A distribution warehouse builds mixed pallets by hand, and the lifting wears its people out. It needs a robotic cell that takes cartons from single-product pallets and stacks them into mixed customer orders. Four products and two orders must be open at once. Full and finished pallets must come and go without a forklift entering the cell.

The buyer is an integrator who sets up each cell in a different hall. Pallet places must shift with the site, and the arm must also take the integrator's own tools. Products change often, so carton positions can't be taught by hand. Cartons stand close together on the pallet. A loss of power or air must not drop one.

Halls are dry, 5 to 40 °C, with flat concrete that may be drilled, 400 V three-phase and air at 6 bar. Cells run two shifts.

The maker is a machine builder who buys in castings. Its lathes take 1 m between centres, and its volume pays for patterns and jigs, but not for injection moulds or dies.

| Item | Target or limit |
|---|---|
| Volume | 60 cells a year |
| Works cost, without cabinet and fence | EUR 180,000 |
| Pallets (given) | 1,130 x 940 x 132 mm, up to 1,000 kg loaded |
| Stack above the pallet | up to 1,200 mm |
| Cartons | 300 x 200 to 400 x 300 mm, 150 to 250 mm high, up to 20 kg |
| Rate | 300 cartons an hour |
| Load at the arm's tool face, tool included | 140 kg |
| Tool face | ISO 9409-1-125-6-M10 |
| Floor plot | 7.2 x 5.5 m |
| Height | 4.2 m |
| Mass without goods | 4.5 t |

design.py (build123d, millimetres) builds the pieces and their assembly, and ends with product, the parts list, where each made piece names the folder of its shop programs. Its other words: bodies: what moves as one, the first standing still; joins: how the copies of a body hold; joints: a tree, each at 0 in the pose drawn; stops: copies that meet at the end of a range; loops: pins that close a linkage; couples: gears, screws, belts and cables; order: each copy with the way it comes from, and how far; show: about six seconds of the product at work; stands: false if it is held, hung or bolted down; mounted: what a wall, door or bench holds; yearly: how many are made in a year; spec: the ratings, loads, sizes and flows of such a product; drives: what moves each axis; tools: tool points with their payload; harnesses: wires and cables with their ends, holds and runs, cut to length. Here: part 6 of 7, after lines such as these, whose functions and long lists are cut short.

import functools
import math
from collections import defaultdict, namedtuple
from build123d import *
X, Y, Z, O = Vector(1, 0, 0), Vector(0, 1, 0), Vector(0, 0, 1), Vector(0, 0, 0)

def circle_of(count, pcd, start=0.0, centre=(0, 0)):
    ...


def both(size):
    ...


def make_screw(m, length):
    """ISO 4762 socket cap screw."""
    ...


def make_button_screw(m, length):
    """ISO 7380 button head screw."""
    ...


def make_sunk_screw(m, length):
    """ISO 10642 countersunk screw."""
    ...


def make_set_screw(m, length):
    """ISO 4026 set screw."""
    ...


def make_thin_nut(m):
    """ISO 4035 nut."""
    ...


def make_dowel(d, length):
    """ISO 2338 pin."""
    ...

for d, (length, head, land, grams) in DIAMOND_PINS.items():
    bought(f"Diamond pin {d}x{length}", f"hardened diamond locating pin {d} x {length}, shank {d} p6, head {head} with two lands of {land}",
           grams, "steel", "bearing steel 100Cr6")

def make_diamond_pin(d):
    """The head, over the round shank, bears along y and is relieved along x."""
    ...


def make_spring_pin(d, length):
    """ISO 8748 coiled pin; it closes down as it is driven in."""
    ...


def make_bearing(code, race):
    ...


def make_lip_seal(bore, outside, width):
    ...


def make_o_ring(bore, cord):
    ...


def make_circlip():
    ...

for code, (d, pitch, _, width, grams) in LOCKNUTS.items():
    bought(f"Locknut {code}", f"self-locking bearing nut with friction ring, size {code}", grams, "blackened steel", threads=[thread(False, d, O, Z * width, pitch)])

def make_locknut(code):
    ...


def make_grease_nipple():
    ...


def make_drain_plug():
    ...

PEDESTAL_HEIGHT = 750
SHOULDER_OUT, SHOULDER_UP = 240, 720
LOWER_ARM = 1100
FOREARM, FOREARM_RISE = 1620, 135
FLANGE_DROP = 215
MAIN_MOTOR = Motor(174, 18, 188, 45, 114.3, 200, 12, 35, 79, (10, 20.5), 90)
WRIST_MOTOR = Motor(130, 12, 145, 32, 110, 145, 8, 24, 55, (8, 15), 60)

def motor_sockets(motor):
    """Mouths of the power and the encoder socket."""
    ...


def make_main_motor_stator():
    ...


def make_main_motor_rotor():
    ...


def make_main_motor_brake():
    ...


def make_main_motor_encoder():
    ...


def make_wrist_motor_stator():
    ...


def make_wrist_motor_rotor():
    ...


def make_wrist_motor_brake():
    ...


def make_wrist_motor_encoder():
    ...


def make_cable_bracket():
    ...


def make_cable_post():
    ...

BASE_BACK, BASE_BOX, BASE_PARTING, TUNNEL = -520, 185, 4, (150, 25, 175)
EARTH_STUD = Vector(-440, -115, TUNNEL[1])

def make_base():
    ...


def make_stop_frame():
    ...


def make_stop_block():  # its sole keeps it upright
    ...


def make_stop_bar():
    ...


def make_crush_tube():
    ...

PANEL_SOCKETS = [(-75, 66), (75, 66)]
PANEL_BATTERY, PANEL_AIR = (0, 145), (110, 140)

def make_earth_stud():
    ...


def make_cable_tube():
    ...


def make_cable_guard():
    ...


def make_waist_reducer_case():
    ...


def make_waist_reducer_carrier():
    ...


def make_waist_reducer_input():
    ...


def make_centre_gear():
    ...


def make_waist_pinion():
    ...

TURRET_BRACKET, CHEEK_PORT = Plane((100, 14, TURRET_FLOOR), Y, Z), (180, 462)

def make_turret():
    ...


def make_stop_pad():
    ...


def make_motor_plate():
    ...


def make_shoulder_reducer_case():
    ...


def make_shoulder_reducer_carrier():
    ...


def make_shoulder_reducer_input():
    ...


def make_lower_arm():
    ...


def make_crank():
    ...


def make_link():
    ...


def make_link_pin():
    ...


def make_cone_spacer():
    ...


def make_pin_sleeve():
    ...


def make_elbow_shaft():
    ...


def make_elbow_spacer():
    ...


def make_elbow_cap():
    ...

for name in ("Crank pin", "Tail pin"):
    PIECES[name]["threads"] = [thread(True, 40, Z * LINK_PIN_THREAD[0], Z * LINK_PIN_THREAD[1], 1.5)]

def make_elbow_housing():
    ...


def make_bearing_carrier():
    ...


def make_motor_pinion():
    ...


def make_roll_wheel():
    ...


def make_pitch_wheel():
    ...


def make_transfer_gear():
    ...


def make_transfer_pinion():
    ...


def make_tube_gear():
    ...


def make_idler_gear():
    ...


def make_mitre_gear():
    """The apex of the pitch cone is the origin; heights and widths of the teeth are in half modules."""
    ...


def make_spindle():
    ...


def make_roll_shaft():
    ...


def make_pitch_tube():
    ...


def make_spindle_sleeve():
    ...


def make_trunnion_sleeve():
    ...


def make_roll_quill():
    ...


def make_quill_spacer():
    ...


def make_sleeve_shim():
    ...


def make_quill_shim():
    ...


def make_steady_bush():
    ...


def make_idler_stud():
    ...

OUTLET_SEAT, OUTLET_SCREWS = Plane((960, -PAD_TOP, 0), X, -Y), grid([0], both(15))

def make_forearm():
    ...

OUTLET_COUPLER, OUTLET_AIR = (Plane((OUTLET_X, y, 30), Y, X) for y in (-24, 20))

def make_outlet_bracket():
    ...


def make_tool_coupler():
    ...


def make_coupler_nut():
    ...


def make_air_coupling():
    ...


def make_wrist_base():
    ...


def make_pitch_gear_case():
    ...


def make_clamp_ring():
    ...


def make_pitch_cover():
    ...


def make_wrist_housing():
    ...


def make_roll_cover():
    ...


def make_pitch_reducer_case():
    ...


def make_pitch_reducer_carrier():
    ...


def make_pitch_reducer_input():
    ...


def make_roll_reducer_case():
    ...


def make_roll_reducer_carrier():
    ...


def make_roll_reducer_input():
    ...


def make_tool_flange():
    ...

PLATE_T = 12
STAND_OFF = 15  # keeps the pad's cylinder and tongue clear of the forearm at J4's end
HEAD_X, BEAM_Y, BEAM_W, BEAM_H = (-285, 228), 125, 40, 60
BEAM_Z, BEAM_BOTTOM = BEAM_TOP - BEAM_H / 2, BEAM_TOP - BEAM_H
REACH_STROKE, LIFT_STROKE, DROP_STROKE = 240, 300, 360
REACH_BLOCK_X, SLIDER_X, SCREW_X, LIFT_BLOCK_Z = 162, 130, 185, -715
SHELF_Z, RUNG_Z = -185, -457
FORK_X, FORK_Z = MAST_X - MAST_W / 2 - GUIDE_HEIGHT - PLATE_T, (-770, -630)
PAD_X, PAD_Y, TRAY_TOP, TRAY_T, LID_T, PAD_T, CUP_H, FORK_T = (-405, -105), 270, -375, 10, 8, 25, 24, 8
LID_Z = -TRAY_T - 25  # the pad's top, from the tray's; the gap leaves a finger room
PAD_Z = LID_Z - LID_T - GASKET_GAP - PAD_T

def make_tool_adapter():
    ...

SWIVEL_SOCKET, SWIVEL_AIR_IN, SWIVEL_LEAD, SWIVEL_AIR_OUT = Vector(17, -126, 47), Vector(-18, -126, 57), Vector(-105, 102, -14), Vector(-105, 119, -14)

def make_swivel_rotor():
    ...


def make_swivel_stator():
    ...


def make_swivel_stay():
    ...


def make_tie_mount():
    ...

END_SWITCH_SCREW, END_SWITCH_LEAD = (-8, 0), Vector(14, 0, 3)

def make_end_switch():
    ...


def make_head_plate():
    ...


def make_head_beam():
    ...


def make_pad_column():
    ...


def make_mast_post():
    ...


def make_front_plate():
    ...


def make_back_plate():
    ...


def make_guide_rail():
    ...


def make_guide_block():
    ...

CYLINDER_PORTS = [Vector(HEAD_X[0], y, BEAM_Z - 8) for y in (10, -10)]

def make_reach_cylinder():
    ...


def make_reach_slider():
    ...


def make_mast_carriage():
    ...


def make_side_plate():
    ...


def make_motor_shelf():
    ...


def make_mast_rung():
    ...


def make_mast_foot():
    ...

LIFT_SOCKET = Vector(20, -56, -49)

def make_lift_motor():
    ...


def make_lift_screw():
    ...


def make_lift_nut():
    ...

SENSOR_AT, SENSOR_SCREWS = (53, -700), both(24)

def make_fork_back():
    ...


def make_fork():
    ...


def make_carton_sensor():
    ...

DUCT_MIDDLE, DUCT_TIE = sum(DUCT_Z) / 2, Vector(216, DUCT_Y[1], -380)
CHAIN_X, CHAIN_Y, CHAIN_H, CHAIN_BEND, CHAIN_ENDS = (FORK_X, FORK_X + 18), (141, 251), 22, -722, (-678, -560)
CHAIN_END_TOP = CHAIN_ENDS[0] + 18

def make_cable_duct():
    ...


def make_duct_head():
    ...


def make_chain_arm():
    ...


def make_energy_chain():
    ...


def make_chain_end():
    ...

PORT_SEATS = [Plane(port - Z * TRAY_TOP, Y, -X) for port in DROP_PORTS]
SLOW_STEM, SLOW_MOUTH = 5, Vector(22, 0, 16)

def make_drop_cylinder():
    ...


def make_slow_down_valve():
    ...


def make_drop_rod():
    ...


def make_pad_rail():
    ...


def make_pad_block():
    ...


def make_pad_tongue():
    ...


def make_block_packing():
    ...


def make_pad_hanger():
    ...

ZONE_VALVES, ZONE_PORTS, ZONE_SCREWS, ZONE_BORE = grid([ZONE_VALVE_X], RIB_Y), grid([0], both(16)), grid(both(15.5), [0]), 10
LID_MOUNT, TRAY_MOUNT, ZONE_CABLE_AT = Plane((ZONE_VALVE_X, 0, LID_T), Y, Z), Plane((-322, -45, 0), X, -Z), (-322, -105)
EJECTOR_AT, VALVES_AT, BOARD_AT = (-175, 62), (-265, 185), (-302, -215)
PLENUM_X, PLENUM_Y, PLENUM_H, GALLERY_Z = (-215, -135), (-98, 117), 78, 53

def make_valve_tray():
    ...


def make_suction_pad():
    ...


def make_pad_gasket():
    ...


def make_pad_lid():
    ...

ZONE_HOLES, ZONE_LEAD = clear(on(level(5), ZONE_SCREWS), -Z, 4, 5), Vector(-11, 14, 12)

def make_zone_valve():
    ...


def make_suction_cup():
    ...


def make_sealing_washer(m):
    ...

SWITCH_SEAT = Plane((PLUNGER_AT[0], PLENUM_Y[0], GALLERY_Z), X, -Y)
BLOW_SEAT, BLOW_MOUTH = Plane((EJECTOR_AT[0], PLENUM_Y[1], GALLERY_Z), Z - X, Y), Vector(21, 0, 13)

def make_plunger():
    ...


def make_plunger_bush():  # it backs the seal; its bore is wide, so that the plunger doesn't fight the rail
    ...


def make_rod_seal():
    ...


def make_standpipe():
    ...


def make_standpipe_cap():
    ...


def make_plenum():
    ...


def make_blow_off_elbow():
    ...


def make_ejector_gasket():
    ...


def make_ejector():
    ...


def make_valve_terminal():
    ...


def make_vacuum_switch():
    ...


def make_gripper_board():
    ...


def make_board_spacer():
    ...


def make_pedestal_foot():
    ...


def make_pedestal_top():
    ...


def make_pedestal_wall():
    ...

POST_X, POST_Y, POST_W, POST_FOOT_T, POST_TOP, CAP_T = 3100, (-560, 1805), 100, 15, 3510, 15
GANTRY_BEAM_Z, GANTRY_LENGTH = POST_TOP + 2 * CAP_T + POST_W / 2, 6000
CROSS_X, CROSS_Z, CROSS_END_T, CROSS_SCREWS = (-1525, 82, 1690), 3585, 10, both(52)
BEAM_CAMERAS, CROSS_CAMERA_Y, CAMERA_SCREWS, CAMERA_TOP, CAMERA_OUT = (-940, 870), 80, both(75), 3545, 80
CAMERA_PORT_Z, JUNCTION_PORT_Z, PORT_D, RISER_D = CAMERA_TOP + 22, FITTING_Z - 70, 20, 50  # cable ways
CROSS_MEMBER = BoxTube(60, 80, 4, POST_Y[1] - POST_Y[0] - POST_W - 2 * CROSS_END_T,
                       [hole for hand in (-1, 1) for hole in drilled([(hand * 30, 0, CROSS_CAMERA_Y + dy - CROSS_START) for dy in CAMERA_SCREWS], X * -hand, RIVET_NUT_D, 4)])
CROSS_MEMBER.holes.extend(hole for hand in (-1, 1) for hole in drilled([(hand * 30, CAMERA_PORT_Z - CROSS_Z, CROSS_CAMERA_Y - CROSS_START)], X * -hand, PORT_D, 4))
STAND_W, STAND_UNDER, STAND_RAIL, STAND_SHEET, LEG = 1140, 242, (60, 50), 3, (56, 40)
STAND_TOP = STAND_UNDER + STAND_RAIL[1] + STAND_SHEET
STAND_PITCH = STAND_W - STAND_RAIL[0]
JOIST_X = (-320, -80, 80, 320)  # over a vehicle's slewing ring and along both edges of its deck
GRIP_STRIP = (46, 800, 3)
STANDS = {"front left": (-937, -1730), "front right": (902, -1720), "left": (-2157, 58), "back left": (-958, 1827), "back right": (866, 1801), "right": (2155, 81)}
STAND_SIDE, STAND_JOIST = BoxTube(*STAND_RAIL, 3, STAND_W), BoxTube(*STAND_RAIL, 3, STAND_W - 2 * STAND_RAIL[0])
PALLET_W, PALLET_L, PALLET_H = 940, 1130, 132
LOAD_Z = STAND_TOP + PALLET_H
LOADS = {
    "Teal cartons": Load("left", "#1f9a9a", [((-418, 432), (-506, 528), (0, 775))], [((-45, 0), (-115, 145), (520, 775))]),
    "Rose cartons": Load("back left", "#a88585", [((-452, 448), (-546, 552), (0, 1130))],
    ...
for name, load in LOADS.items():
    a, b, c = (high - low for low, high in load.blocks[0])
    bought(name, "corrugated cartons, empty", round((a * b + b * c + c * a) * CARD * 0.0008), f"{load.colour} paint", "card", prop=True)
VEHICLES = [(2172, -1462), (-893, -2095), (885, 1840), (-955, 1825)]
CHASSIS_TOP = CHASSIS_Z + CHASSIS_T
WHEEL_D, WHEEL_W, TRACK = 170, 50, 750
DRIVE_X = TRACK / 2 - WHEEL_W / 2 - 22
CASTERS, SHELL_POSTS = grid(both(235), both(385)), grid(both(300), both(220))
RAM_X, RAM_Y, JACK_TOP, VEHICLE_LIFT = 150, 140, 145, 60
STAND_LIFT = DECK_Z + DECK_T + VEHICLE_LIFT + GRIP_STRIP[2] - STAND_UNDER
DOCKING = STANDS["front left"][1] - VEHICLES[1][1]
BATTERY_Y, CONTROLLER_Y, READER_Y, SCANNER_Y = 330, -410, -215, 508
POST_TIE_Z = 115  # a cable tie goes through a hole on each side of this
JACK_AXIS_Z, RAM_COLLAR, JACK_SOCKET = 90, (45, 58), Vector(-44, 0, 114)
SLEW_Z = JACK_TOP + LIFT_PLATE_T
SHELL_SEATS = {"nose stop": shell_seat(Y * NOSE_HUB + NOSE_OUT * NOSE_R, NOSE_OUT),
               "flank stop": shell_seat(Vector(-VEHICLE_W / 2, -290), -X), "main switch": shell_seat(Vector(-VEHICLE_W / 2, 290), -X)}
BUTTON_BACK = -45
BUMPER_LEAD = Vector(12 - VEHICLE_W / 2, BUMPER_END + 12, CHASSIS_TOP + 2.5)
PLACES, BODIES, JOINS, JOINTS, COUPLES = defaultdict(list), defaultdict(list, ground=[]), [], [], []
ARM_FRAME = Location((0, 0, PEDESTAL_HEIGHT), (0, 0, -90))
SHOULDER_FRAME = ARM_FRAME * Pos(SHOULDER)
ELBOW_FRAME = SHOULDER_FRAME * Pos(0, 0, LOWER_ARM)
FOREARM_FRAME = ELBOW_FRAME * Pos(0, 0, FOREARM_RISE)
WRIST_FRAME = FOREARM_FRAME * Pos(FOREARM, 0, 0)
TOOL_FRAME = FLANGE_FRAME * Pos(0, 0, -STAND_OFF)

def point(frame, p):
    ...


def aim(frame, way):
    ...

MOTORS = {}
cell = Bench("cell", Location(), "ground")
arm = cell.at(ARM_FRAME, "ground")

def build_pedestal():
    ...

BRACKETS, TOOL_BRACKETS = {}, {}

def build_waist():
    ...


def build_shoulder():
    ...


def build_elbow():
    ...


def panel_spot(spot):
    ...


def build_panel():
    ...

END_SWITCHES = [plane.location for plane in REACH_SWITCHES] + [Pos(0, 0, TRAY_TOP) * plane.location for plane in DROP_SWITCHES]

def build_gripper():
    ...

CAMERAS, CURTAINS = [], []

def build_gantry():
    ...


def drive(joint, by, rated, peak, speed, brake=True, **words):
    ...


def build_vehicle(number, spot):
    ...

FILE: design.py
def build_stand(name, spot):
    body = f"{name} stand"
    stand, loaded = cell.aside(body, (*spot, 0), body), cell.at(Pos(*spot), body)
    middle = Z * (STAND_UNDER + STAND_RAIL[1] / 2)
    sides = []
    for out in (X, Y, -X, -Y):
        along = out.cross(Z)
        sides.append(stand.put("Stand side", Plane(middle + out * (STAND_PITCH / 2) - along * (STAND_W / 2), out, along), *[Z * 80][:len(sides)], weld=sides[-1:]))
    JOINS.append([sides[3], sides[0], "weld"])
    joists = [stand.put("Stand joist", Plane(middle + Vector(x, STAND_JOIST.length / 2, 0), X, -Y), Z * 80, weld=sides[1::2]) for x in JOIST_X]
    for k, corner in enumerate(circle_of(4, STAND_PITCH * math.sqrt(2), 45)):
        stand.put("Stand leg", (*corner, 0), Z * -20, weld=[sides[k], sides[(k + 1) % 4]])
    top = stand.put("Stand deck", Z * (STAND_TOP - STAND_SHEET), Z * 20, weld=sides)
    for x, joist in zip(JOIST_X, joists):
        stand.put("Grip strip", (x, 0, STAND_UNDER - GRIP_STRIP[2]), Z * -20, glue=joist)  # after coating
    cell.fit(stand, Z * 300)
    loaded.joint(body, "ground", body, O, Z, (0, STAND_LIFT), "slide", loose=True)  # it stands free, and a vehicle lifts it away
    below = [(loaded.put("Pallet", Z * STAND_TOP, Z * 100, rests=top), (both(PALLET_W), both(PALLET_L), (-PALLET_H, 0)))]
    for piece, load in LOADS.items():
        if load.stand == name and piece != "Picked carton":
            x, y, z = load.blocks[0]
            under = [copy for copy, (u, v, w) in below if w[1] == z[0] and u[0] < x[1] and x[0] < u[1] and v[0] < y[1] and y[0] < v[1]]
            below.append((loaded.put(piece, Z * LOAD_Z, Z * 20, rests=under), load.blocks[0]))


build_pedestal()
build_waist()
build_shoulder()
build_elbow()
build_gripper()
build_panel()
build_gantry()
for number, spot in enumerate(VEHICLES, 1):
    build_vehicle(number, spot)
for name, spot in STANDS.items():
    build_stand(name, spot)

# N m at the joint: the motor's torque times the ratio, less 15 % of losses (20 % at the wrist), and no more than the reducer bears
drive("J1", MOTORS["J1"][:2], 3100, 7800, 140)  # with a carton at full reach, the controller allows 99
drive("J2", MOTORS["J2"][:2], 5400, 13500, 115)
drive("J3", MOTORS["J3"][:2], 4800, 13500, 135)
drive("J4", MOTORS["J4"][:2], 900, 2500, 135)
drive("J5", MOTORS["J5"][:2], 320, 1030, 420, **{"with": "J4"})
drive("mast reach", ("Reach cylinder-1", "Reach slider-1"), 400, 480, 400, False)
drive("fork lift", ("Lift motor-1", "Lift screw-1"), 500, 750, 300)
drive("pad drop", ("Drop cylinder-1", "Drop rod-1"), 570, 680, 500, False)


# ================================================================ one pick, from the right-hand pallet to an order
# The carton is 388 wide, so the two outer rows of cups are shut off.

(*CARTON_PLAN, CARTON_Z), CARTON_AT, CARRY_HEIGHT = LOADS["Picked carton"].blocks[0], Vector(sum(PAD_X) / 2, 0), 440
CUP_DROP = CUP_H - PAD_Z - TRAY_TOP
PICK = Vector(*(s + sum(limits) / 2 for s, limits in zip(STANDS["right"], CARTON_PLAN)), LOAD_Z + CARTON_Z[1])
SET_DOWN, SET_RISE = Vector(853, -1800, PICK.Z), LOADS["Order A top"].blocks[0][2][1] - CARTON_Z[0]
SWING_CENTRE = (PICK + SET_DOWN + (SET_DOWN - PICK).cross(Z)) / 2  # a quarter turn about it leads from one to the other
cell.put("Picked carton", (*STANDS["right"], LOAD_Z), Z * 200, body="carton")
cell.joint("carton", "right stand", "carton", SWING_CENTRE, Z, kind="turn-slide", loose=True,
           range={"slide": [0, CARRY_HEIGHT + DROP_STROKE], "turn": [-90, 0]})


def reaching(swing, rise):
    """The axes' angles that hold the dropped cups over the carton, with the flange level."""
    flange = SWING_CENTRE + (PICK - aim(TOOL_FRAME, CARTON_AT) - SWING_CENTRE).rotate(Axis.Z, swing) + Z * (rise + STAND_OFF + CUP_DROP + DROP_STROKE)
    out, up = math.hypot(flange.X, flange.Y) - SHOULDER_OUT, flange.Z + FLANGE_DROP - PEDESTAL_HEIGHT - SHOULDER_UP
    span, forearm = math.hypot(out, up), math.hypot(FOREARM, FOREARM_RISE)
    lean = math.atan2(out, up) - math.acos((LOWER_ARM ** 2 + span ** 2 - forearm ** 2) / (2 * LOWER_ARM * span))
    dip = math.atan2(FOREARM_RISE, FOREARM) - math.atan2(up - LOWER_ARM * math.cos(lean), out - LOWER_ARM * math.sin(lean))
    waist = math.atan2(flange.X, -flange.Y)
    angles = (waist, lean, dip, -dip, math.radians(swing) - waist)
    return {f"J{k}": round(math.degrees(angle), 3) for k, angle in enumerate(angles, 1)}


def carrying(stations, seconds):
    """stations: the swing, the arm's rise, and how far the pad is drawn up."""
    return [{"move": reaching(swing, rise) | {"pad drop": DROP_STROKE - drawn, "carton.turn": swing, "carton.slide": rise + drawn},
             "seconds": seconds / len(stations), "steady": True} for swing, rise, drawn in stations]


def driving(number, way):
    turn = math.degrees(2 * way / WHEEL_D)
    return {f"vehicle {number}": way, f"vehicle {number} right wheel": turn, f"vehicle {number} left wheel": -turn}


FORK_RISE = -FORK_Z[0] - CUP_DROP - (CARTON_Z[1] - CARTON_Z[0]) - 4
SHOW = [{"move": reaching(0, CARRY_HEIGHT) | driving(2, DOCKING) | {"pad drop": DROP_STROKE}, "seconds": 1.2},
        {"move": reaching(0, 0) | {"vehicle 2 lift": VEHICLE_LIFT - STAND_LIFT}, "seconds": 1.1},
        *carrying([(0, CARRY_HEIGHT * k / 5, DROP_STROKE * k / 5) for k in range(1, 6)], 0.85),
        {"move": {"mast reach": REACH_STROKE}, "seconds": 0.7}, {"move": {"fork lift": FORK_RISE}, "seconds": 0.5},
        *carrying([(-15 * k, CARRY_HEIGHT, DROP_STROKE) for k in range(1, 7)], 0.9),
        {"move": {"fork lift": 0, "mast reach": 0}, "seconds": 0.7},
        *carrying([(-90, SET_RISE, 0)], 0.85),
        {"move": {"pad drop": DROP_STROKE}, "seconds": 0.3},  # it waits while the cups are blown off
        {"move": {"pad drop": 0}, "seconds": 0.85},
        {"move": dict.fromkeys(reaching(0, 0), 0) | driving(1, -600) | {"vehicle 2 lift": VEHICLE_LIFT, "front left stand": STAND_LIFT}, "seconds": 3}]

# ================================================================ wiring
# The controller, with the mains fuses, stands in a cabinet of its own; its cables end at the base's panel, the junction box and the light curtains.
# 400 V three-phase, from the controller's five amplifiers: 10 A to each of J1 to J3 and 4 A to J4 and J5, by the "J1 power" cable and its like.
# Each motor is earthed by its cable, and the base by a wire to a stud of its own.
# 24 V 1 A to each brake, from the controller's brake outputs, in the same cables. The stop circuit and the light curtains cut both rails.
# 5 V 0.2 A to each encoder, whose serial pair goes to its amplifier, by the "J1 encoder" cable and its like. The battery's 6 V are
# spliced to all five inside the base, so they keep their count with the controller unplugged.
# 48 V 4 A and 24 V 1 A, by the tool cable to the forearm's outlet, by the wrist cable to the swivel, and by its lead to the gripper board.
# Behind the board's 6.3 A slow fuse is the lift actuator, which has its own driver
# on RS-485; behind its 1.5 A fuse are the valve terminal on the same bus, with the cylinders' four end switches, the four zone valves,
# each on a transistor, the vacuum switch and the carton sensor.
# Without these supplies the lift's brake closes, check valves hold both cylinders where they are, and the vacuum stays on.
# Air at 6 bar, by the same way to the valve terminal, and on to the two cylinders, the blow-off port and the ejector, whose check valve shuts if the air fails.
# Ethernet with 48 V 1 A on its pairs to each camera, from the switch in the junction box.
# 48 V 25 A in each vehicle, from the battery's 30 A fuse and contactor, by the "supply" cable, to the controller's four servo drivers and their brakes only.
# 48 V 2 A from the battery's 5 A fuse ahead of the contactor, by the "logic" cable, to computer, radio, stop circuit, encoders, scanner and code reader.
# Scanner, two switching edges and two stop buttons feed the stop circuit, which opens the contactor and so closes the brakes. It stays alive itself,
# and closes the contactor again when the field is clear. The key switch turns both rails off.
# A vehicle runs with its scanner ahead; it backs only at a creep.

HARNESSES = []
MOTOR_CORES = [("U", "brown", 1), ("V", "black", 1), ("W", "grey", 1), ("PE", "green-yellow", 0)]
BRAKE_CORES = [("BRAKE+", "red", 1), ("BRAKE-", "blue", 1)]
ENCODER_CORES = [("+5V", "red 0.25 mm2", 0.2), ("0V", "black 0.25 mm2", 0.2), ("+6V", "pink", 0.01),
                 ("DATA+", "white", 0.01), ("DATA-", "brown", 0.01), ("SHIELD", "grey", 0)]
BUS_CORES = [("BUS_A", "white", 0.05), ("BUS_B", "black", 0.05)]
ZONE_CORES = [(f"ZONE{k}", colour, 0.01) for k, colour in enumerate(("green", "yellow", "grey", "orange"), 1)]
TOOL_CABLE, OUTLET = "12x0.75 screened robot cable", FOREARM_FRAME * OUTLET_SEAT.location
TOOL_CORES = [("+48V", "red", 4), ("GND", "blue", 2.5), ("+24V", "brown", 1), ("GND", "white-blue", 2.5),
              ("GRIPPED", "pink", 0.01), ("CARTON", "violet", 0.01), *BUS_CORES, *ZONE_CORES]
VALVE_CORES, LIFT_CORES = ([(rail, "brown", amps), BUS_CORES[0], ("GND", "blue", amps), BUS_CORES[1]] for rail, amps in (("+24V_IO", 0.3), ("+48V_LIFT", 4)))
CAMERA_CORES = [(pair + pole, stripe + colour, 0.5) for pair, colour in zip(("DA", "DB", "DD", "DC"), ("orange", "green", "brown", "blue"))
                for pole, stripe in (("+", "white-"), ("-", ""))]
SWITCH_CORES, SENSOR_CORES = ([("+24V_IO", "brown", 0.05), ("GND", "blue", 0.05), (net, "black", 0.01)] for net in ("GRIPPED", "CARTON"))
END_SWITCH_CORES, M8_PINS = [("+24V", "brown", 0.02), ("0V", "blue", 0.02), ("OUT", "black", 0.01)], (1, 3, 4)  # IEC 60947-5-2
STOP_CORES = [(net, colour, 0.02) for net, colour in (("A1", "brown"), ("A2", "white"), ("B1", "blue"), ("B2", "black"))]


class Harness:
    """Ends, holds, runs and cables; places and ways are given in the frame passed with them."""

    def __init__(self, name, lengths, after=None):
        """lengths: the free length of each run, in turn."""
        self.ends, self.holds, self.runs, self.cables, self.wires = {}, {}, [], [], []
        self.lengths = iter(lengths)
        HARNESSES.append({"name": name, "ends": self.ends, "holds": self.holds, "runs": self.runs, "cables": self.cables, "wires": self.wires,
                          **({"after": after} if after else {})})

    def end(self, name, copy, by, frame, at, out, **words):
        ways = {word: list(aim(frame, way.normalized())) for word, way in (words | {"out": out}).items() if isinstance(way, Vector)}
        self.ends[name] = {"on": copy, "by": by, "at": list(point(frame, at)), **words, **ways}

    def board(self, name, reference, **words):
        self.ends[name] = {"board": "Gripper board-1", "ref": reference, "keyed": "coding pins", **words}

    def tie(self, name, copy, frame, at, along):
        self.holds[name] = {"tie": copy, "at": list(point(frame, at)), "along": list(aim(frame, along))}

    def run(self, start, end, frame=O, *way, **words):
        self.runs.append({"via": [start, next(self.lengths), *(list(point(frame, p)) for p in way), end], **words})

    def cable(self, kind, start, end, cores=(), prefix="", pins=(), far_pins=(), shared=(), **words):
        """The cores go to each end's pins in turn; shared nets take no prefix."""
        in_turn = range(1, len(cores) + 1)
        listed = [[net if net in shared else prefix + net, str(near), str(far), colour, amps]
                  for (net, colour, amps), near, far in zip(cores, pins or in_turn, far_pins or in_turn)]
        self.cables.append({"kind": kind, "from": start, "to": end, **({"cores": listed} if cores else {}), **words})

    def hose(self, start, end, d=8):
        self.cable(f"PU hose {d}x{d - 2}", start, end, d=d)


def wire_arm():
    loom = Harness("Arm", (285, 285, 340, 100, 37, 145, 180, 2385, 595, 595, 560, 695, 615, 605, 385, 950, 845, 530, 565, 385, 420, 415, 445,
                           126, 205), "Board cover-1")
    # power: pins 1 to 9 are the 40 A modules, 10 to 15 the wrist's phases, 16 to 21 the earths; the brakes' 24 V share no module with a phase
    for k, (name, poles) in enumerate((("power", 33), ("signal", 48))):
        loom.end(name, f"Panel socket-{k + 1}", f"heavy-duty {poles}", ARM_FRAME * panel_spot(PANEL_SOCKETS[k]).location, Z * -10, -Z,
                 row=X, amps=16, keyed="coding pins", fitted_in_place=True)
    loom.end("air", "Air inlet-1", "fitting", ARM_FRAME * panel_spot(PANEL_AIR).location, Z * -22, -Z)
    for k, (axis, (stator, _, frame)) in enumerate(MOTORS.items()):
        motor, plug, size, amps = (MAIN_MOTOR, "M23 6", 2.5, 10) if k < 3 else (WRIST_MOTOR, "M17 6", 0.75, 4)
        power, encoder = motor_sockets(motor)
        exits = {"J1": (-Z, -Z - Y), "J2": (-Z, -Z - Y), "J3": (-Z, -Z + Y)}.get(axis, (-Y, -Y))
        loom.end(f"{axis} power", stator, plug, frame, power, X, exit=exits[0], keyed="length", fitted_in_place=True)
        loom.end(f"{axis} encoder", stator.replace("stator", "encoder"), "M12 6", frame, encoder, X, exit=exits[1], keyed="length")
        loom.cable(f"6x{size} screened robot cable", "power", f"{axis} power", [(net, colour, share * amps) for net, colour, share in MOTOR_CORES] + BRAKE_CORES,
                   f"{axis} ", [*range(3 * k + 1, 3 * k + 4), 16 + k, 24 + 2 * k, 25 + 2 * k])
        loom.cable("6x0.14 screened robot cable", "signal", f"{axis} encoder", ENCODER_CORES, f"{axis} ", range(6 * k + 1, 6 * k + 7), shared=("0V", "+6V"))
    loom.end("tool", "Tool coupler-1", "M23 12", OUTLET * OUTLET_COUPLER.location, Z * -22, -Z, fitted_in_place=True)
    loom.end("tool air", "Air coupling-1", "fitting", OUTLET * OUTLET_AIR.location, Z * -22, -Z)
    loom.cable(TOOL_CABLE, "signal", "tool", TOOL_CORES, pins=range(33, 45))
    loom.hose("air", "tool air")
    for name, off in (("base", 21), ("turret", 21), ("hub", 13), ("fork", 13), ("elbow", 13), ("forearm 1", 9), ("forearm 2", 9)):
        loom.tie(name, *BRACKETS[name], X * -off, Y)
    for name in ("power", "signal", "air"):
        loom.run(name, "base", cover="ties")
    loom.end("battery", "Encoder battery box-1", "lead", ARM_FRAME * panel_spot(PANEL_BATTERY).location, Z * -10, -Z)
    for start, end in (("battery", "red splice"), ("red splice", "black splice"), ("black splice", "signal")):
        loom.run(start, end)
    for pole, (net, pin, colour, y) in enumerate((("+6V", 3, "red", 25), ("0V", 2, "black", 60)), 1):
        splice = f"{colour} splice"
        loom.ends[splice] = {"by": "splice", "at": list(point(ARM_FRAME, (BASE_BACK + 50, y, 140))), "along": list(aim(ARM_FRAME, Y))}
        loom.wires.append([net, f"battery.{pole}", f"{splice}.1", f"0.25 mm2 {colour}", 0.01])
        loom.wires.extend([net, f"{splice}.1", f"signal.{6 * k + pin}", f"0.14 mm2 {colour}", 0.01] for k in range(len(MOTORS)))
    loom.end("earth", "Earth stud-1", "ring M6", ARM_FRAME, EARTH_STUD + Z * 8, X, row=Z)
    loom.run("earth", "power", ARM_FRAME, (BASE_BACK + 130, -95, 50))
    loom.wires.append(["PE", "power.21", "earth.1", "2.5 mm2 green-yellow"])
    # The cables hang loose in a bight down the pedestal, and rise along J1's axis for 1.1 m, which takes the twist.
    loom.run("base", "turret", ARM_FRAME, (-140, 0, 50), (-150, 0, -100), (-215, 0, -400), (-215, 0, -620), (-110, 0, -715), (0, 0, -620), (0, 0, -200),
             (0, 0, 170), (0, 0, 410), (25, 0, 485))
    for cable, drop in (("power", 0), ("encoder", 22)):
        loom.run("turret", f"J1 {cable}", ARM_FRAME, (195, -50, 490 - drop), (165, -150, 470 - drop), (20, -150, 470 - drop))
        for axis, hand in (("J2", -1), ("J3", 1)):
            x = CHEEK_PORT[0] + 8 - drop * 0.7
            loom.run("turret", f"{axis} {cable}", ARM_FRAME, (x - 15, hand * 60, 490), (x, hand * 190, 455), (x, hand * 255, 466), (x, hand * 320, 540))
    loom.run("turret", "hub", ARM_FRAME, (215, -30, 560), (245, -70, 680), cover="braid")
    loom.run("hub", "fork", SHOULDER_FRAME, (30, -50, 250), (75, -10, 540), (50, 0, 780), (28, 0, 890), cover="ties")
    loom.run("fork", "elbow", ELBOW_FRAME, (-75, -45, -95), (-190, -140, -45), (-255, -180, 50), (-200, -178, 125), cover="braid")
    for axis, high in (("J4", 255), ("J5", 232)):
        for cable, x in (("power", -250), ("encoder", -292)):
            loom.run("elbow", f"{axis} {cable}", ELBOW_FRAME, (-35, -165, 178), (-90, -165, high - 12), (x + 50, -170, high))
    loom.run("elbow", "forearm 1", ELBOW_FRAME, (100, -140, 115))
    loom.run("forearm 1", "forearm 2")
    for name in ("tool", "tool air"):
        loom.run("forearm 2", name)


def wire_wrist():
    loom = Harness("Wrist", (136, 210, 100, 165, 805), "Board cover-1")
    loom.end("outlet", "Tool coupler-1", "M23 12", OUTLET * OUTLET_COUPLER.location, Z * 20, Z)
    loom.end("outlet air", "Air coupling-1", "fitting", OUTLET * OUTLET_AIR.location, Z * 28, Z)
    loom.end("swivel", "Swivel stator-1", "M23 12", TOOL_FRAME, SWIVEL_SOCKET, Z)
    loom.end("swivel air", "Swivel stator-1", "fitting", TOOL_FRAME, SWIVEL_AIR_IN, Z)
    for tie, end in (("forearm 3", "outlet"), ("wrist", "swivel")):
        loom.tie(tie, *BRACKETS[tie], X * -9, Y)
        for name in (end, f"{end} air"):
            loom.run(tie, name)
    loom.run("forearm 3", "wrist", WRIST_FRAME, (-300, -135, 58), (-165, -145, 195), (-10, -135, 145), cover="grey braid")
    loom.cable(TOOL_CABLE, "outlet", "swivel", TOOL_CORES)
    loom.hose("outlet air", "swivel air")

    loom = Harness("Gripper supply", (70.5, 71.5, 670, 485), "Board cover-1")
    loom.end("swivel", "Swivel rotor-1", "lead", TOOL_FRAME, SWIVEL_LEAD, -X)
    loom.end("swivel air", "Swivel rotor-1", "fitting", TOOL_FRAME, SWIVEL_AIR_OUT, -X)
    loom.board("board", "J1", fitted_in_place=True)
    loom.end("valves", "Valve terminal-1", "fitting", TOOL_FRAME, (VALVES_AT[0] - 97, VALVES_AT[1] + 15, TRAY_TOP + 52), Z)
    loom.tie("head", *TOOL_BRACKETS["beam"], X * 12, Y)
    for name in ("swivel", "swivel air"):
        loom.run(name, "head")
    loom.run("head", "board", TOOL_FRAME, (-300, 104, -14), (-395, 45, -110), (-330, -60, -270), (-304, -110, -350))
    loom.run("head", "valves", TOOL_FRAME, (-300, 128, -16), (-365, 185, -150))
    loom.cable(TOOL_CABLE, "swivel", "board", TOOL_CORES)
    loom.hose("swivel air", "valves")


def wire_gripper():
    tray, back, terminal_face = TOOL_FRAME * Pos(0, 0, TRAY_TOP), HEAD_X[0] - PLATE_T, VALVES_AT[1] - 32

    def end_switch(loom, number, name, x, **words):
        loom.end(name, f"End switch-{number}", "lead", TOOL_FRAME * END_SWITCHES[number - 1], END_SWITCH_LEAD, X)
        loom.end(f"{name} input", "Valve terminal-1", "M8 4", tray, (x, terminal_face, 24), -Y, keyed="length", **words)
        loom.cable("3x0.14 cable", name, f"{name} input", END_SWITCH_CORES, f"{name} ", far_pins=M8_PINS)

    loom = Harness("Valves", (175, 130, 130, 140, 450, 145))
    loom.board("board", "J6")
    loom.end("valves", "Valve terminal-1", "M12 4", tray, (-355, terminal_face, 24), -Y)
    loom.tie("tray", *TOOL_BRACKETS["valves"], X * -5, Y)
    loom.run("board", "tray")
    loom.run("tray", "valves")
    loom.cable("4x0.25 screened cable", "board", "valves", VALVE_CORES)
    for number, name, x, way in ((3, "pad down", -335, []), (4, "pad up", -318, [(-325, -85, 340), (-350, -75, 90)])):
        end_switch(loom, number, name, x)
        loom.run(name, "tray", tray, *way)
        loom.run("tray", f"{name} input")

    loom = Harness("Reach switches", (135, 195, 110, 125, 420, 425), "End switch-2")
    for name in ("head front", "head back"):
        loom.tie(name, *TOOL_BRACKETS[name], Z * 2, Y)
    loom.tie("beam", "Head beam-2", TOOL_FRAME, (-195, BEAM_Y - BEAM_W / 2 - 4, BEAM_Z + 5), X)
    loom.run("mast back", "head front")
    loom.run("head front", "head back")
    loom.run("head back", "beam")
    loom.run("mast in", "beam", TOOL_FRAME, (-150, 70, -52))
    for number, name, x in ((1, "mast back", -301), (2, "mast in", -284)):
        end_switch(loom, number, name, x, exit=Z, after="End switch-4")
        loom.run("beam", f"{name} input", TOOL_FRAME, (back, 90, -64), (-335, 100, -130))

    # the zone valves' wires lie in one flat turn between tray and pad, which draws out like a spring
    loom = Harness("Zones", (210, 130, 137, 217, 700, 155), "@pad lid")
    loom.board("board", "J2", fitted_in_place=True)
    for name in ("lid", "under tray"):
        loom.tie(name, *TOOL_BRACKETS[name], Z * 3, Y)
    for k, (x, y) in enumerate(ZONE_VALVES, 1):
        loom.end(f"zone {k}", f"Zone valve-{k}", "lead", tray, ZONE_LEAD + (x, y, LID_Z), -X)
        loom.run(f"zone {k}", "lid", tray, (x - 32, y, LID_Z + 8), (x - 32, math.copysign(25, y), LID_Z + 8), dressed=True)
        loom.wires += [[f"COIL{k}", f"board.{k}", f"zone {k}.2", "AWG24 flex black", 0.13], ["+24V_IO", f"board.{k + 4}", f"zone {k}.1", "AWG24 flex red", 0.13]]
    loom.run("lid", "under tray", tray, *((u - 222, v - 88, LID_Z + 9 + k) for k, (u, v) in enumerate(circle_of(8, 190, 205)[:-1])), cover="grey braid")
    loom.run("under tray", "board", tray, (*ZONE_CABLE_AT, -TRAY_T / 2))

    loom = Harness("Vacuum switch", [90])
    loom.board("board", "J3")
    loom.end("switch", "Vacuum switch-1", "M8 4", tray, point(SWITCH_SEAT, (-19, 0, 25)), -X)
    loom.run("board", "switch")
    loom.cable("3x0.25 cable", "board", "switch", SWITCH_CORES, far_pins=M8_PINS)

    loom = Harness("Mast", (330, 335, 650, 52, 410, 195, 405, 215), "@valve tray")
    for name, reference in (("lift out", "J4"), ("sensor in", "J5")):
        loom.board(name, reference, after="Gripper board-1")
    loom.end("lift", "Lift motor-1", "M12 power 4", TOOL_FRAME, LIFT_SOCKET + (SCREW_X, 0, SHELF_Z), -X)
    loom.end("sensor", "Carton sensor-1", "M8 4", TOOL_FRAME, (FORK_X + PLATE_T + 20, SENSOR_AT[0], SENSOR_AT[1] + 36), Z)
    for name in ("tray", "carriage"):
        loom.tie(name, *TOOL_BRACKETS[name], X * -6, Y)
    lane = CHAIN_X[1] - 5.5
    loom.tie("duct", "Cable duct-1", TOOL_FRAME, DUCT_TIE - (8, 4, 0), Z)
    loom.tie("chain", "Energy chain-1", TOOL_FRAME, (lane, CHAIN_Y[1], CHAIN_ENDS[1] + 9), Z)
    loom.tie("fork", "Chain end-1", TOOL_FRAME, (lane, CHAIN_Y[0], CHAIN_END_TOP + 9), Z)
    for name in ("lift out", "sensor in"):
        loom.run(name, "tray", tray, (-215, -118, 14), (-150, -116, 14), (-105, -165, 50))
    loom.run("tray", "carriage", TOOL_FRAME, (-265, -225, -275), (-300, -170, -225), (-150, -125, -195))
    loom.run("carriage", "lift")
    loom.run("carriage", "duct", TOOL_FRAME, (138, -20, -235), (138, 120, -240), (200, 190, -310))
    loom.run("duct", "chain", TOOL_FRAME, (180, 215, -460))
    loom.run("chain", "fork", TOOL_FRAME, (lane, sum(CHAIN_Y) / 2, CHAIN_BEND - 55), chain=True, **{"in": "Energy chain-1"})
    loom.run("fork", "sensor", TOOL_FRAME, (150, 125, -590), (150, 85, -570), (165, 60, -580))
    loom.cable("4x0.75 screened robot cable", "lift out", "lift", LIFT_CORES)
    loom.cable("3x0.25 robot cable", "sensor in", "sensor", SENSOR_CORES, far_pins=M8_PINS)

    def hose(name, length, d, copy, at, out, port, *way):
        air = Harness(name, [length])
        air.end("valves", "Valve terminal-1", "fitting", tray, (VALVES_AT[0] + port[0], VALVES_AT[1] + port[1], 66), Z)
        air.end("unit", copy, "fitting", TOOL_FRAME, at, out)
        air.run("valves", "unit", TOOL_FRAME, *way)
        air.hose("valves", "unit", d)

    for name, length, port, y in zip(("Reach out", "Reach in"), (355, 380), CYLINDER_PORTS, (-15, 10)):
        hose(name, length, 6, "Reach cylinder-1", port, -X, (-50, y), (-330, 140 + y, -190), (-352, 50 + y, -105))
    for name, length, number, y in zip(("Pad up", "Pad down"), (240, 280), (1, 2), (-15, 10)):
        mouth = point(PORT_SEATS[number - 1], SLOW_MOUTH) + Z * TRAY_TOP
        hose(name, length, 6, f"Slow-down valve-{number}", mouth, Y, (-80, y), (-335, 110, -255 + y), (-305, 30, mouth.Z + 10))
    hose("Ejector feed", 185, 8, "Ejector-1", (EJECTOR_AT[0] - 22, EJECTOR_AT[1] + 38, TRAY_TOP + PLENUM_H + 85), -X, (-20, -15), (-268, 122, -228))
    hose("Blow-off", 190, 8, "Blow-off elbow-1", point(BLOW_SEAT, BLOW_MOUTH) + Z * TRAY_TOP, BLOW_SEAT.x_dir, (40, 10), (-240, 160, TRAY_TOP + 130))


def wire_cameras():
    """The cables run inside the gantry's tubes."""
    rear, ease = POST_Y[1], 55
    for k, ((camera, frame), length) in enumerate(zip(CAMERAS, (6800, 4860, 9130, 5810))):
        loom = Harness(f"Camera {k + 1}", [length])
        entry, lane = point(frame, (-CAMERA_OUT, 0, CAMERA_PORT_Z - CAMERA_TOP)), rear + 12 - 8 * k
        if k < len(BEAM_CAMERAS):
            way = [entry, (entry.X + ease, lane, CAMERA_PORT_Z)]
        else:
            x = entry.X - math.copysign(CROSS_MEMBER.w / 2, entry.X)
            way = [entry, (x, entry.Y + ease, CAMERA_PORT_Z), (x, rear - 200, CROSS_Z), (x, rear - POST_W / 2, CROSS_Z), (x + ease, lane, CROSS_Z)]
        way += [(POST_X - ease, lane, GANTRY_BEAM_Z + 15), (POST_X, lane, GANTRY_BEAM_Z + 15 - ease), (POST_X - 20, lane, JUNCTION_PORT_Z + ease)]
        loom.end("camera", camera, "M12 8", frame, O, Z, exit=-X, fitted_in_place=True)
        loom.end("port", "Junction box-1", "lead", O, (POST_X + POST_W / 2, lane, JUNCTION_PORT_Z), -X)
        loom.run("camera", "port", O, *way)
        loom.cable("8x0.25 screened twisted-pair cable", "port", "camera", CAMERA_CORES, d=6.5)

def wire_vehicle(number, spot):
    loom, frame = Harness(f"Vehicle {number}", (335, 285, 285, 85, 528, 285), f"@vehicle {number} lift"), Pos(*spot)
    controller, battery = f"Vehicle controller-{number}", f"Battery-{number}"
    motor = [(net, colour, 8 * share) for net, colour, share in MOTOR_CORES[:3]] + BRAKE_CORES + ENCODER_CORES[:2] + ENCODER_CORES[3:5]
    supply = [("+48V", "red", 25), ("0V", "black", 25)]
    data = [("+24V", "brown", 0.2), ("DATA+", "white", 0.01), ("0V", "blue", 0.2), ("DATA-", "black", 0.01)]
    for name, copy, plug, at, out, port, way, kind, cores in (
            ("slew", f"Slewing drive-{number}", "M17 9", (-184, -40, SLEW_Z + 26), -X, -125, [(-222, -195, 125)], "9x1 screened robot cable", motor),
            ("right", f"Wheel motor-{2 * number - 1}", "M17 9", (190 - DRIVE_X, 0, 110), X, -95, [(-104, -RAM_Y, 112)], "9x1 screened cable", motor),
            ("jack", f"Lift jack-{number}", "M17 9", JACK_SOCKET, -X, -65, [(-72, -RAM_Y, 112)], "9x1 screened cable", motor),
            ("reader", f"Code reader-{number}", "M12 4", (32, READER_Y + 15, 65), X, 45, [], "4x0.25 screened cable", data),
            ("supply", battery, "XT90 2", (68, BATTERY_Y - 105, 115), -Y, 78, [(72, -RAM_Y, 114), (68, 0, 112), (68, RAM_Y, 114)], "2x6 cable", supply),
            ("left", f"Wheel motor-{2 * number}", "M17 9", (DRIVE_X - 190, 0, 110), -X, 112, [(104, -RAM_Y, 112)], "9x1 screened cable", motor)):
        loom.end(f"{name} port", controller, plug, frame, (port, CONTROLLER_Y + 80, 70), Y, keyed="coded inserts")
        loom.end(name, copy, plug, frame, at, out, keyed="length", **({"exit": -Y} if out.X else {}))
        loom.run(f"{name} port", name, frame, *way)
        loom.cable(kind, f"{name} port", name, cores, f"{name} ")

    # the stop circuit's cables and its own supply leave the controller's top, and those for the nose are tied along the shell's posts
    loom = Harness(f"Vehicle {number} stops", (455, 455, 280, 280, 235, 285, 415, 285, 145, 275, 320, 340, 165, 325, 175), f"@vehicle {number} lift")
    for k, (x, y) in enumerate(SHELL_POSTS, 1):
        loom.tie(f"post {k}", f"Shell post-{4 * number - 4 + k}", frame, (x - math.copysign(15, x), y, CHASSIS_TOP + POST_TIE_Z), Y)
    loom.run("post 1", "post 2")
    loom.run("post 3", "post 4")
    for (name, seat), copy in zip(SHELL_SEATS.items(), (f"Stop button-{2 * number - 1}", f"Stop button-{2 * number}", f"Main switch-{number}")):
        loom.end(name, copy, "M12 4", frame * seat.location, Z * BUTTON_BACK, -Z, keyed="length")
    for name, copy, turn in (("nose edge", 2 * number - 1, 0), ("tail edge", 2 * number, 180)):
        loom.end(name, f"Bumper-{copy}", "lead", frame * Rot(0, 0, turn), BUMPER_LEAD, X)
    loom.end("scanner", f"Safety scanner-{number}", "M12 6", frame, (-40, SCANNER_Y - 20, 75), -X, keyed="length")
    for name, hand, plug in (("key", -1, "M12 4"), ("contactor", 1, "M12 6")):
        loom.end(name, battery, plug, frame, (hand * 145, 290, 140), X * hand, keyed="length")
    pair = [("DATA+", "grey", 0.01), ("DATA-", "pink", 0.01)]
    for name, port, plug, cores, posts, way in (
            ("flank stop", (-120, -400), "M12 4", STOP_CORES, (), []),
            ("nose edge", (-95, -375), "M8 4", STOP_CORES, ("post 1", "post 2"), [(-300, 300, 90)]),
            ("scanner", (-70, -350), "M12 6", [data[0], ("OSSD1", "white", 0.02), data[2], ("OSSD2", "black", 0.02), *pair], ("post 1", "post 2"),
             [(-270, 290, 175), (-215, 420, 150)]),
            ("contactor", (70, -350), "M12 6", STOP_CORES + pair, ("post 3", "post 4"), []),
            ("nose stop", (95, -375), "M12 4", STOP_CORES, ("post 3", "post 4"), [(240, 330, 175)]),
            ("tail edge", (120, -400), "M8 4", STOP_CORES, (), [(240, -320, 120)])):
        loom.end(f"{name} port", controller, plug, frame, (*port, CHASSIS_TOP + 70), Z, exit=Vector(port[0], 0), keyed="coded inserts")
        if posts:
            loom.run(f"{name} port", posts[0])
        loom.run(posts[-1] if posts else f"{name} port", name, frame, *way)
        loom.cable("4x0.14 cable" if cores is STOP_CORES else "6x0.25 screened cable", f"{name} port", name, cores, f"{name} ")
    loom.run("key", "main switch")
    loom.cable("4x0.14 cable", "key", "main switch", STOP_CORES, "key ")
    loom.end("logic port", controller, "M12 power 2", frame, (95, -440, CHASSIS_TOP + 70), Z, exit=X)
    loom.end("logic", battery, "M12 power 2", frame, (145, 330, 110), X)
    loom.run("logic port", "post 3")
    loom.run("post 4", "logic")
    loom.cable("2x0.75 cable", "logic", "logic port", [("+48V", "red", 2), ("0V", "black", 2)], "logic ")


wire_arm()
wire_wrist()
wire_gripper()
wire_cameras()
for number, spot in enumerate(VEHICLES, 1):
    wire_vehicle(number, spot)


def copies(name, piece):
    return [place * piece for place in PLACES[name]]


if __name__ == "__main__":
    assembly = Compound(children=[
        *copies("Pedestal foot", make_pedestal_foot()),  # Pedestal foot
        *copies("Pedestal wall", make_pedestal_wall()),  # Pedestal wall
        *copies("Pedestal top", make_pedestal_top()),  # Pedestal top
        *copies("Turret", make_turret()),  # Turret
        *copies("Waist reducer case", make_waist_reducer_case()),  # Waist reducer case
        *copies("Waist reducer carrier", make_waist_reducer_carrier()),  # Waist reducer carrier
        *copies("Waist reducer input", make_waist_reducer_input()),  # Waist reducer input
        *copies("O ring 385x3", make_o_ring(385, 3)),  # O ring 385x3
        *copies("Centre gear", make_centre_gear()),  # Centre gear
        *copies("Screw M8x40", make_screw(8, 40)),  # Screw M8x40
        *copies("Screw M12x50", make_screw(12, 50)),  # Screw M12x50
        *copies("Cable tube", make_cable_tube()),  # Cable tube
        *copies("Cable guard", make_cable_guard()),  # Cable guard
        *copies("O ring 102x3", make_o_ring(102, 3)),  # O ring 102x3
        *copies("Lip seal 80x100x10", make_lip_seal(80, 100, 10)),  # Lip seal 80x100x10
        *copies("Base", make_base()),  # Base
        *copies("Cable post", make_cable_post()),  # Cable post
        *copies("Screw M6x14", make_screw(6, 14)),  # Screw M6x14
        *copies("Earth stud", make_earth_stud()),  # Earth stud
        *copies("Screw M16x60", make_screw(16, 60)),  # Screw M16x60
        *copies("Screw M20x65", make_screw(20, 65)),  # Screw M20x65
        *copies("Dowel 16x40", make_dowel(16, 40)),  # Dowel 16x40
        *copies("Stop frame", make_stop_frame()),  # Stop frame
        *copies("Screw M12x45", make_screw(12, 45)),  # Screw M12x45
        *copies("Stop block", make_stop_block()),  # Stop block
        *copies("Crush tube", make_crush_tube()),  # Crush tube
        *copies("Stop bar", make_stop_bar()),  # Stop bar
        *copies("Spring pin 10x70", make_spring_pin(10, 70)),  # Spring pin 10x70
        *copies("Spring pin 6x40", make_spring_pin(6, 40)),  # Spring pin 6x40
        *copies("Stop pad", make_stop_pad()),  # Stop pad
        *copies("Grease nipple", make_grease_nipple()),  # Grease nipple
        *copies("Drain plug", make_drain_plug()),  # Drain plug
        *copies("O ring 115x3", make_o_ring(115, 3)),  # O ring 115x3
        *copies("Main motor stator", make_main_motor_stator()),  # Main motor stator
        *copies("Main motor rotor", make_main_motor_rotor()),  # Main motor rotor
        *copies("Main motor brake", make_main_motor_brake()),  # Main motor brake
        *copies("Main motor encoder", make_main_motor_encoder()),  # Main motor encoder
        *copies("Waist pinion", make_waist_pinion()),  # Waist pinion
        *copies("Set screw M8x8", make_set_screw(8, 8)),  # Set screw M8x8
        *copies("Screw M12x40", make_screw(12, 40)),  # Screw M12x40
        *copies("Lower arm", make_lower_arm()),  # Lower arm
        *copies("Cable bracket", make_cable_bracket()),  # Cable bracket
        *copies("Screw M6x10", make_screw(6, 10)),  # Screw M6x10
        *copies("J2 reducer case", make_shoulder_reducer_case()),  # J2 reducer case
        *copies("J2 reducer carrier", make_shoulder_reducer_carrier()),  # J2 reducer carrier
        *copies("Screw M16x120", make_screw(16, 120)),  # Screw M16x120
        *copies("O ring 315x3", make_o_ring(315, 3)),  # O ring 315x3
        *copies("Motor plate", make_motor_plate()),  # Motor plate
        *copies("Screw M12x60", make_screw(12, 60)),  # Screw M12x60
        *copies("J2 reducer input", make_shoulder_reducer_input()),  # J2 reducer input
        *copies("Screw M12x35", make_screw(12, 35)),  # Screw M12x35
        *copies("Crank", make_crank()),  # Crank
        *copies("J3 reducer case", make_shoulder_reducer_case()),  # J3 reducer case
        *copies("J3 reducer carrier", make_shoulder_reducer_carrier()),  # J3 reducer carrier
        *copies("J3 reducer input", make_shoulder_reducer_input()),  # J3 reducer input
        *copies("Link", make_link()),  # Link
        *copies("Bearing 32008 inner", make_bearing("32008", "inner")),  # Bearing 32008 inner
        *copies("Bearing 32008 outer", make_bearing("32008", "outer")),  # Bearing 32008 outer
        *copies("Cone spacer", make_cone_spacer()),  # Cone spacer
        *copies("Lip seal 50x68x7", make_lip_seal(50, 68, 7)),  # Lip seal 50x68x7
        *copies("Crank pin", make_link_pin()),  # Crank pin
        *copies("Pin sleeve", make_pin_sleeve()),  # Pin sleeve
        *copies("Locknut KM8", make_locknut("KM8")),  # Locknut KM8
        *copies("Wrist base", make_wrist_base()),  # Wrist base
        *copies("Roll shaft", make_roll_shaft()),  # Roll shaft
        *copies("Bearing NJ202 inner", make_bearing("NJ202", "inner")),  # Bearing NJ202 inner
        *copies("Bearing NJ202 outer", make_bearing("NJ202", "outer")),  # Bearing NJ202 outer
        *copies("Mitre gear", make_mitre_gear()),  # Mitre gear
        *copies("Spring pin 4x28", make_spring_pin(4, 28)),  # Spring pin 4x28
        *copies("Quill spacer", make_quill_spacer()),  # Quill spacer
        *copies("Bearing 6202 inner", make_bearing("6202", "inner")),  # Bearing 6202 inner
        *copies("Bearing 6202 outer", make_bearing("6202", "outer")),  # Bearing 6202 outer
        *copies("Roll quill", make_roll_quill()),  # Roll quill
        *copies("Quill shim", make_quill_shim()),  # Quill shim
        *copies("Bearing 6908 inner", make_bearing("6908", "inner")),  # Bearing 6908 inner
        *copies("Bearing 6908 outer", make_bearing("6908", "outer")),  # Bearing 6908 outer
        *copies("Steady bush", make_steady_bush()),  # Steady bush
        *copies("Bearing 6802 inner", make_bearing("6802", "inner")),  # Bearing 6802 inner
        *copies("Bearing 6802 outer", make_bearing("6802", "outer")),  # Bearing 6802 outer
        *copies("O ring 25.5x2.5", make_o_ring(25.5, 2.5)),  # O ring 25.5x2.5
        *copies("Circlip", make_circlip()),  # Circlip
        *copies("Screw M5x14", make_screw(5, 14)),  # Screw M5x14
        *copies("Spindle", make_spindle()),  # Spindle
        *copies("Spindle sleeve", make_spindle_sleeve()),  # Spindle sleeve
        *copies("Sleeve shim", make_sleeve_shim()),  # Sleeve shim
        *copies("Transfer pinion", make_transfer_pinion()),  # Transfer pinion
        *copies("Pitch tube", make_pitch_tube()),  # Pitch tube
        *copies("Tube gear", make_tube_gear()),  # Tube gear
        *copies("Spring pin 6x12", make_spring_pin(6, 12)),  # Spring pin 6x12
        *copies("Wrist housing", make_wrist_housing()),  # Wrist housing
        *copies("Bearing 61815 inner", make_bearing("61815", "inner")),  # Bearing 61815 inner
        *copies("Bearing 61815 outer", make_bearing("61815", "outer")),  # Bearing 61815 outer
        *copies("Trunnion sleeve", make_trunnion_sleeve()),  # Trunnion sleeve
        *copies("Transfer gear", make_transfer_gear()),  # Transfer gear
        *copies("Screw M5x25", make_screw(5, 25)),  # Screw M5x25
        *copies("Roll cover", make_roll_cover()),  # Roll cover
        *copies("Button screw M5x16", make_button_screw(5, 16)),  # Button screw M5x16
        *copies("Swivel stay", make_swivel_stay()),  # Swivel stay
        *copies("Button screw M5x10", make_button_screw(5, 10)),  # Button screw M5x10
        *copies("Diamond pin 12x24", make_diamond_pin(12)),  # Diamond pin 12x24
        *copies("Pitch reducer case", make_pitch_reducer_case()),  # Pitch reducer case
        *copies("Pitch reducer carrier", make_pitch_reducer_carrier()),  # Pitch reducer carrier
        *copies("Pitch reducer input", make_pitch_reducer_input()),  # Pitch reducer input
        *copies("Screw M8x30", make_screw(8, 30)),  # Screw M8x30
        *copies("Pitch gear case", make_pitch_gear_case()),  # Pitch gear case
        *copies("Clamp ring", make_clamp_ring()),  # Clamp ring
        *copies("Screw M10x80", make_screw(10, 80)),  # Screw M10x80
        *copies("Screw M5x20", make_screw(5, 20)),  # Screw M5x20
        *copies("Idler stud", make_idler_stud()),  # Idler stud
        *copies("Idler gear", make_idler_gear()),  # Idler gear
        *copies("Bearing 6002 inner", make_bearing("6002", "inner")),  # Bearing 6002 inner
        *copies("Bearing 6002 outer", make_bearing("6002", "outer")),  # Bearing 6002 outer
        *copies("Pitch cover", make_pitch_cover()),  # Pitch cover
        *copies("Button screw M4x16", make_button_screw(4, 16)),  # Button screw M4x16
        *copies("Button screw M6x16", make_button_screw(6, 16)),  # Button screw M6x16
        *copies("Roll reducer case", make_roll_reducer_case()),  # Roll reducer case
        *copies("Roll reducer carrier", make_roll_reducer_carrier()),  # Roll reducer carrier
        *copies("Roll reducer input", make_roll_reducer_input()),  # Roll reducer input
        *copies("Screw M8x25", make_screw(8, 25)),  # Screw M8x25
        *copies("Tool flange", make_tool_flange()),  # Tool flange
        *copies("Screw M8x20", make_screw(8, 20)),  # Screw M8x20
        *copies("Dowel 8x20", make_dowel(8, 20)),  # Dowel 8x20
        *copies("Diamond pin 8x20", make_diamond_pin(8)),  # Diamond pin 8x20
        *copies("Forearm", make_forearm()),  # Forearm
        *copies("Lip seal 40x50x7", make_lip_seal(40, 50, 7)),  # Lip seal 40x50x7
        *copies("Screw M10x35", make_screw(10, 35)),  # Screw M10x35
        *copies("Bearing carrier", make_bearing_carrier()),  # Bearing carrier
        *copies("Pitch wheel", make_pitch_wheel()),  # Pitch wheel
        *copies("Roll wheel", make_roll_wheel()),  # Roll wheel
        *copies("Elbow housing", make_elbow_housing()),  # Elbow housing
        *copies("O ring 110x3", make_o_ring(110, 3)),  # O ring 110x3
        *copies("Wrist motor stator", make_wrist_motor_stator()),  # Wrist motor stator
        *copies("Wrist motor rotor", make_wrist_motor_rotor()),  # Wrist motor rotor
        *copies("Wrist motor brake", make_wrist_motor_brake()),  # Wrist motor brake
        *copies("Wrist motor encoder", make_wrist_motor_encoder()),  # Wrist motor encoder
        *copies("Motor pinion", make_motor_pinion()),  # Motor pinion
        *copies("Set screw M6x8", make_set_screw(6, 8)),  # Set screw M6x8
        *copies("Outlet bracket", make_outlet_bracket()),  # Outlet bracket
        *copies("Tool coupler", make_tool_coupler()),  # Tool coupler
        *copies("Coupler nut", make_coupler_nut()),  # Coupler nut
        *copies("Air coupling", make_air_coupling()),  # Air coupling
        *copies("Thin nut M16", make_thin_nut(16)),  # Thin nut M16
        *copies("Elbow shaft", make_elbow_shaft()),  # Elbow shaft
        *copies("Elbow spacer", make_elbow_spacer()),  # Elbow spacer
        *copies("Lip seal 70x88x10", make_lip_seal(70, 88, 10)),  # Lip seal 70x88x10
        *copies("Bearing 32012 inner", make_bearing("32012", "inner")),  # Bearing 32012 inner
        *copies("Bearing 32012 outer", make_bearing("32012", "outer")),  # Bearing 32012 outer
        *copies("Locknut KM12", make_locknut("KM12")),  # Locknut KM12
        *copies("Elbow cap", make_elbow_cap()),  # Elbow cap
        *copies("Screw M5x12", make_screw(5, 12)),  # Screw M5x12
        *copies("Tail pin", make_link_pin()),  # Tail pin
        *copies("Diamond pin 10x20", make_diamond_pin(10)),  # Diamond pin 10x20
        *copies("Head plate", make_head_plate()),  # Head plate
        *copies("Tie mount", make_tie_mount()),  # Tie mount
        *copies("Button screw M4x8", make_button_screw(4, 8)),  # Button screw M4x8
        *copies("Head beam", make_head_beam()),  # Head beam
        *copies("Button screw M8x20", make_button_screw(8, 20)),  # Button screw M8x20
        *copies("Tool adapter", make_tool_adapter()),  # Tool adapter
        *copies("Swivel rotor", make_swivel_rotor()),  # Swivel rotor
        *copies("Swivel stator", make_swivel_stator()),  # Swivel stator
        *copies("Guide rail", make_guide_rail()),  # Guide rail
        *copies("Screw M4x16", make_screw(4, 16)),  # Screw M4x16
        *copies("Guide block", make_guide_block()),  # Guide block
        *copies("Screw M10x65", make_screw(10, 65)),  # Screw M10x65
        *copies("Reach cylinder", make_reach_cylinder()),  # Reach cylinder
        *copies("Reach slider", make_reach_slider()),  # Reach slider
        *copies("Front plate", make_front_plate()),  # Front plate
        *copies("Screw M6x25", make_screw(6, 25)),  # Screw M6x25
        *copies("Back plate", make_back_plate()),  # Back plate
        *copies("End switch", make_end_switch()),  # End switch
        *copies("Screw M3x10", make_screw(3, 10)),  # Screw M3x10
        *copies("Mast foot", make_mast_foot()),  # Mast foot
        *copies("Bearing 6001 inner", make_bearing("6001", "inner")),  # Bearing 6001 inner
        *copies("Bearing 6001 outer", make_bearing("6001", "outer")),  # Bearing 6001 outer
        *copies("Mast post", make_mast_post()),  # Mast post
        *copies("Screw M10x40", make_screw(10, 40)),  # Screw M10x40
        *copies("Lift motor", make_lift_motor()),  # Lift motor
        *copies("Lift screw", make_lift_screw()),  # Lift screw
        *copies("Lift nut", make_lift_nut()),  # Lift nut
        *copies("Motor shelf", make_motor_shelf()),  # Motor shelf
        *copies("Mast rung", make_mast_rung()),  # Mast rung
        *copies("Cable duct", make_cable_duct()),  # Cable duct
        *copies("Chain arm", make_chain_arm()),  # Chain arm
        *copies("Screw M4x10", make_screw(4, 10)),  # Screw M4x10
        *copies("Thin nut M4", make_thin_nut(4)),  # Thin nut M4
        *copies("Duct head", make_duct_head()),  # Duct head
        *copies("Screw M6x55", make_screw(6, 55)),  # Screw M6x55
        *copies("Fork back", make_fork_back()),  # Fork back
        *copies("Carton sensor", make_carton_sensor()),  # Carton sensor
        *copies("Screw M4x20", make_screw(4, 20)),  # Screw M4x20
        *copies("Fork", make_fork()),  # Fork
        *copies("Screw M6x20", make_screw(6, 20)),  # Screw M6x20
        *copies("Chain end", make_chain_end()),  # Chain end
        *copies("Screw M4x12", make_screw(4, 12)),  # Screw M4x12
        *copies("Energy chain", make_energy_chain()),  # Energy chain
        *copies("Mast carriage", make_mast_carriage()),  # Mast carriage
        *copies("Side plate", make_side_plate()),  # Side plate
        *copies("Valve tray", make_valve_tray()),  # Valve tray
        *copies("Valve terminal", make_valve_terminal()),  # Valve terminal
        *copies("Screw M5x16", make_screw(5, 16)),  # Screw M5x16
        *copies("Board spacer", make_board_spacer()),  # Board spacer
        *copies("Gripper board", make_gripper_board()),  # Gripper board
        *copies("Screw M3x16", make_screw(3, 16)),  # Screw M3x16
        *copies("Plenum", make_plenum()),  # Plenum
        *copies("Plunger bush", make_plunger_bush()),  # Plunger bush
        *copies("Rod seal", make_rod_seal()),  # Rod seal
        *copies("Standpipe", make_standpipe()),  # Standpipe
        *copies("Standpipe cap", make_standpipe_cap()),  # Standpipe cap
        *copies("Vacuum switch", make_vacuum_switch()),  # Vacuum switch
        *copies("Blow-off elbow", make_blow_off_elbow()),  # Blow-off elbow
        *copies("Ejector gasket", make_ejector_gasket()),  # Ejector gasket
        *copies("Ejector", make_ejector()),  # Ejector
        *copies("Button screw M6x20", make_button_screw(6, 20)),  # Button screw M6x20
        *copies("Pad block", make_pad_block()),  # Pad block
        *copies("Block packing", make_block_packing()),  # Block packing
        *copies("Sunk screw M6x16", make_sunk_screw(6, 16)),  # Sunk screw M6x16
        *copies("Pad column", make_pad_column()),  # Pad column
        *copies("Button screw M10x25", make_button_screw(10, 25)),  # Button screw M10x25
        *copies("Pad hanger", make_pad_hanger()),  # Pad hanger
        *copies("Screw M10x30", make_screw(10, 30)),  # Screw M10x30
        *copies("Drop cylinder", make_drop_cylinder()),  # Drop cylinder
        *copies("Drop rod", make_drop_rod()),  # Drop rod
        *copies("Slow-down valve", make_slow_down_valve()),  # Slow-down valve
        *copies("Plunger", make_plunger()),  # Plunger
        *copies("Sealing washer M20", make_sealing_washer(20)),  # Sealing washer M20
        *copies("Pad lid", make_pad_lid()),  # Pad lid
        *copies("Thin nut M20", make_thin_nut(20)),  # Thin nut M20
        *copies("Pad tongue", make_pad_tongue()),  # Pad tongue
        *copies("Pad rail", make_pad_rail()),  # Pad rail
        *copies("Sealing washer M8", make_sealing_washer(8)),  # Sealing washer M8
        *copies("Zone valve", make_zone_valve()),  # Zone valve
        *copies("Pad gasket", make_pad_gasket()),  # Pad gasket
        *copies("Suction pad", make_suction_pad()),  # Suction pad
        *copies("Screw M6x35", make_screw(6, 35)),  # Screw M6x35
        *copies("Suction cup", make_suction_cup()),  # Suction cup
        *copies("Screw M8x35", make_screw(8, 35)),  # Screw M8x35
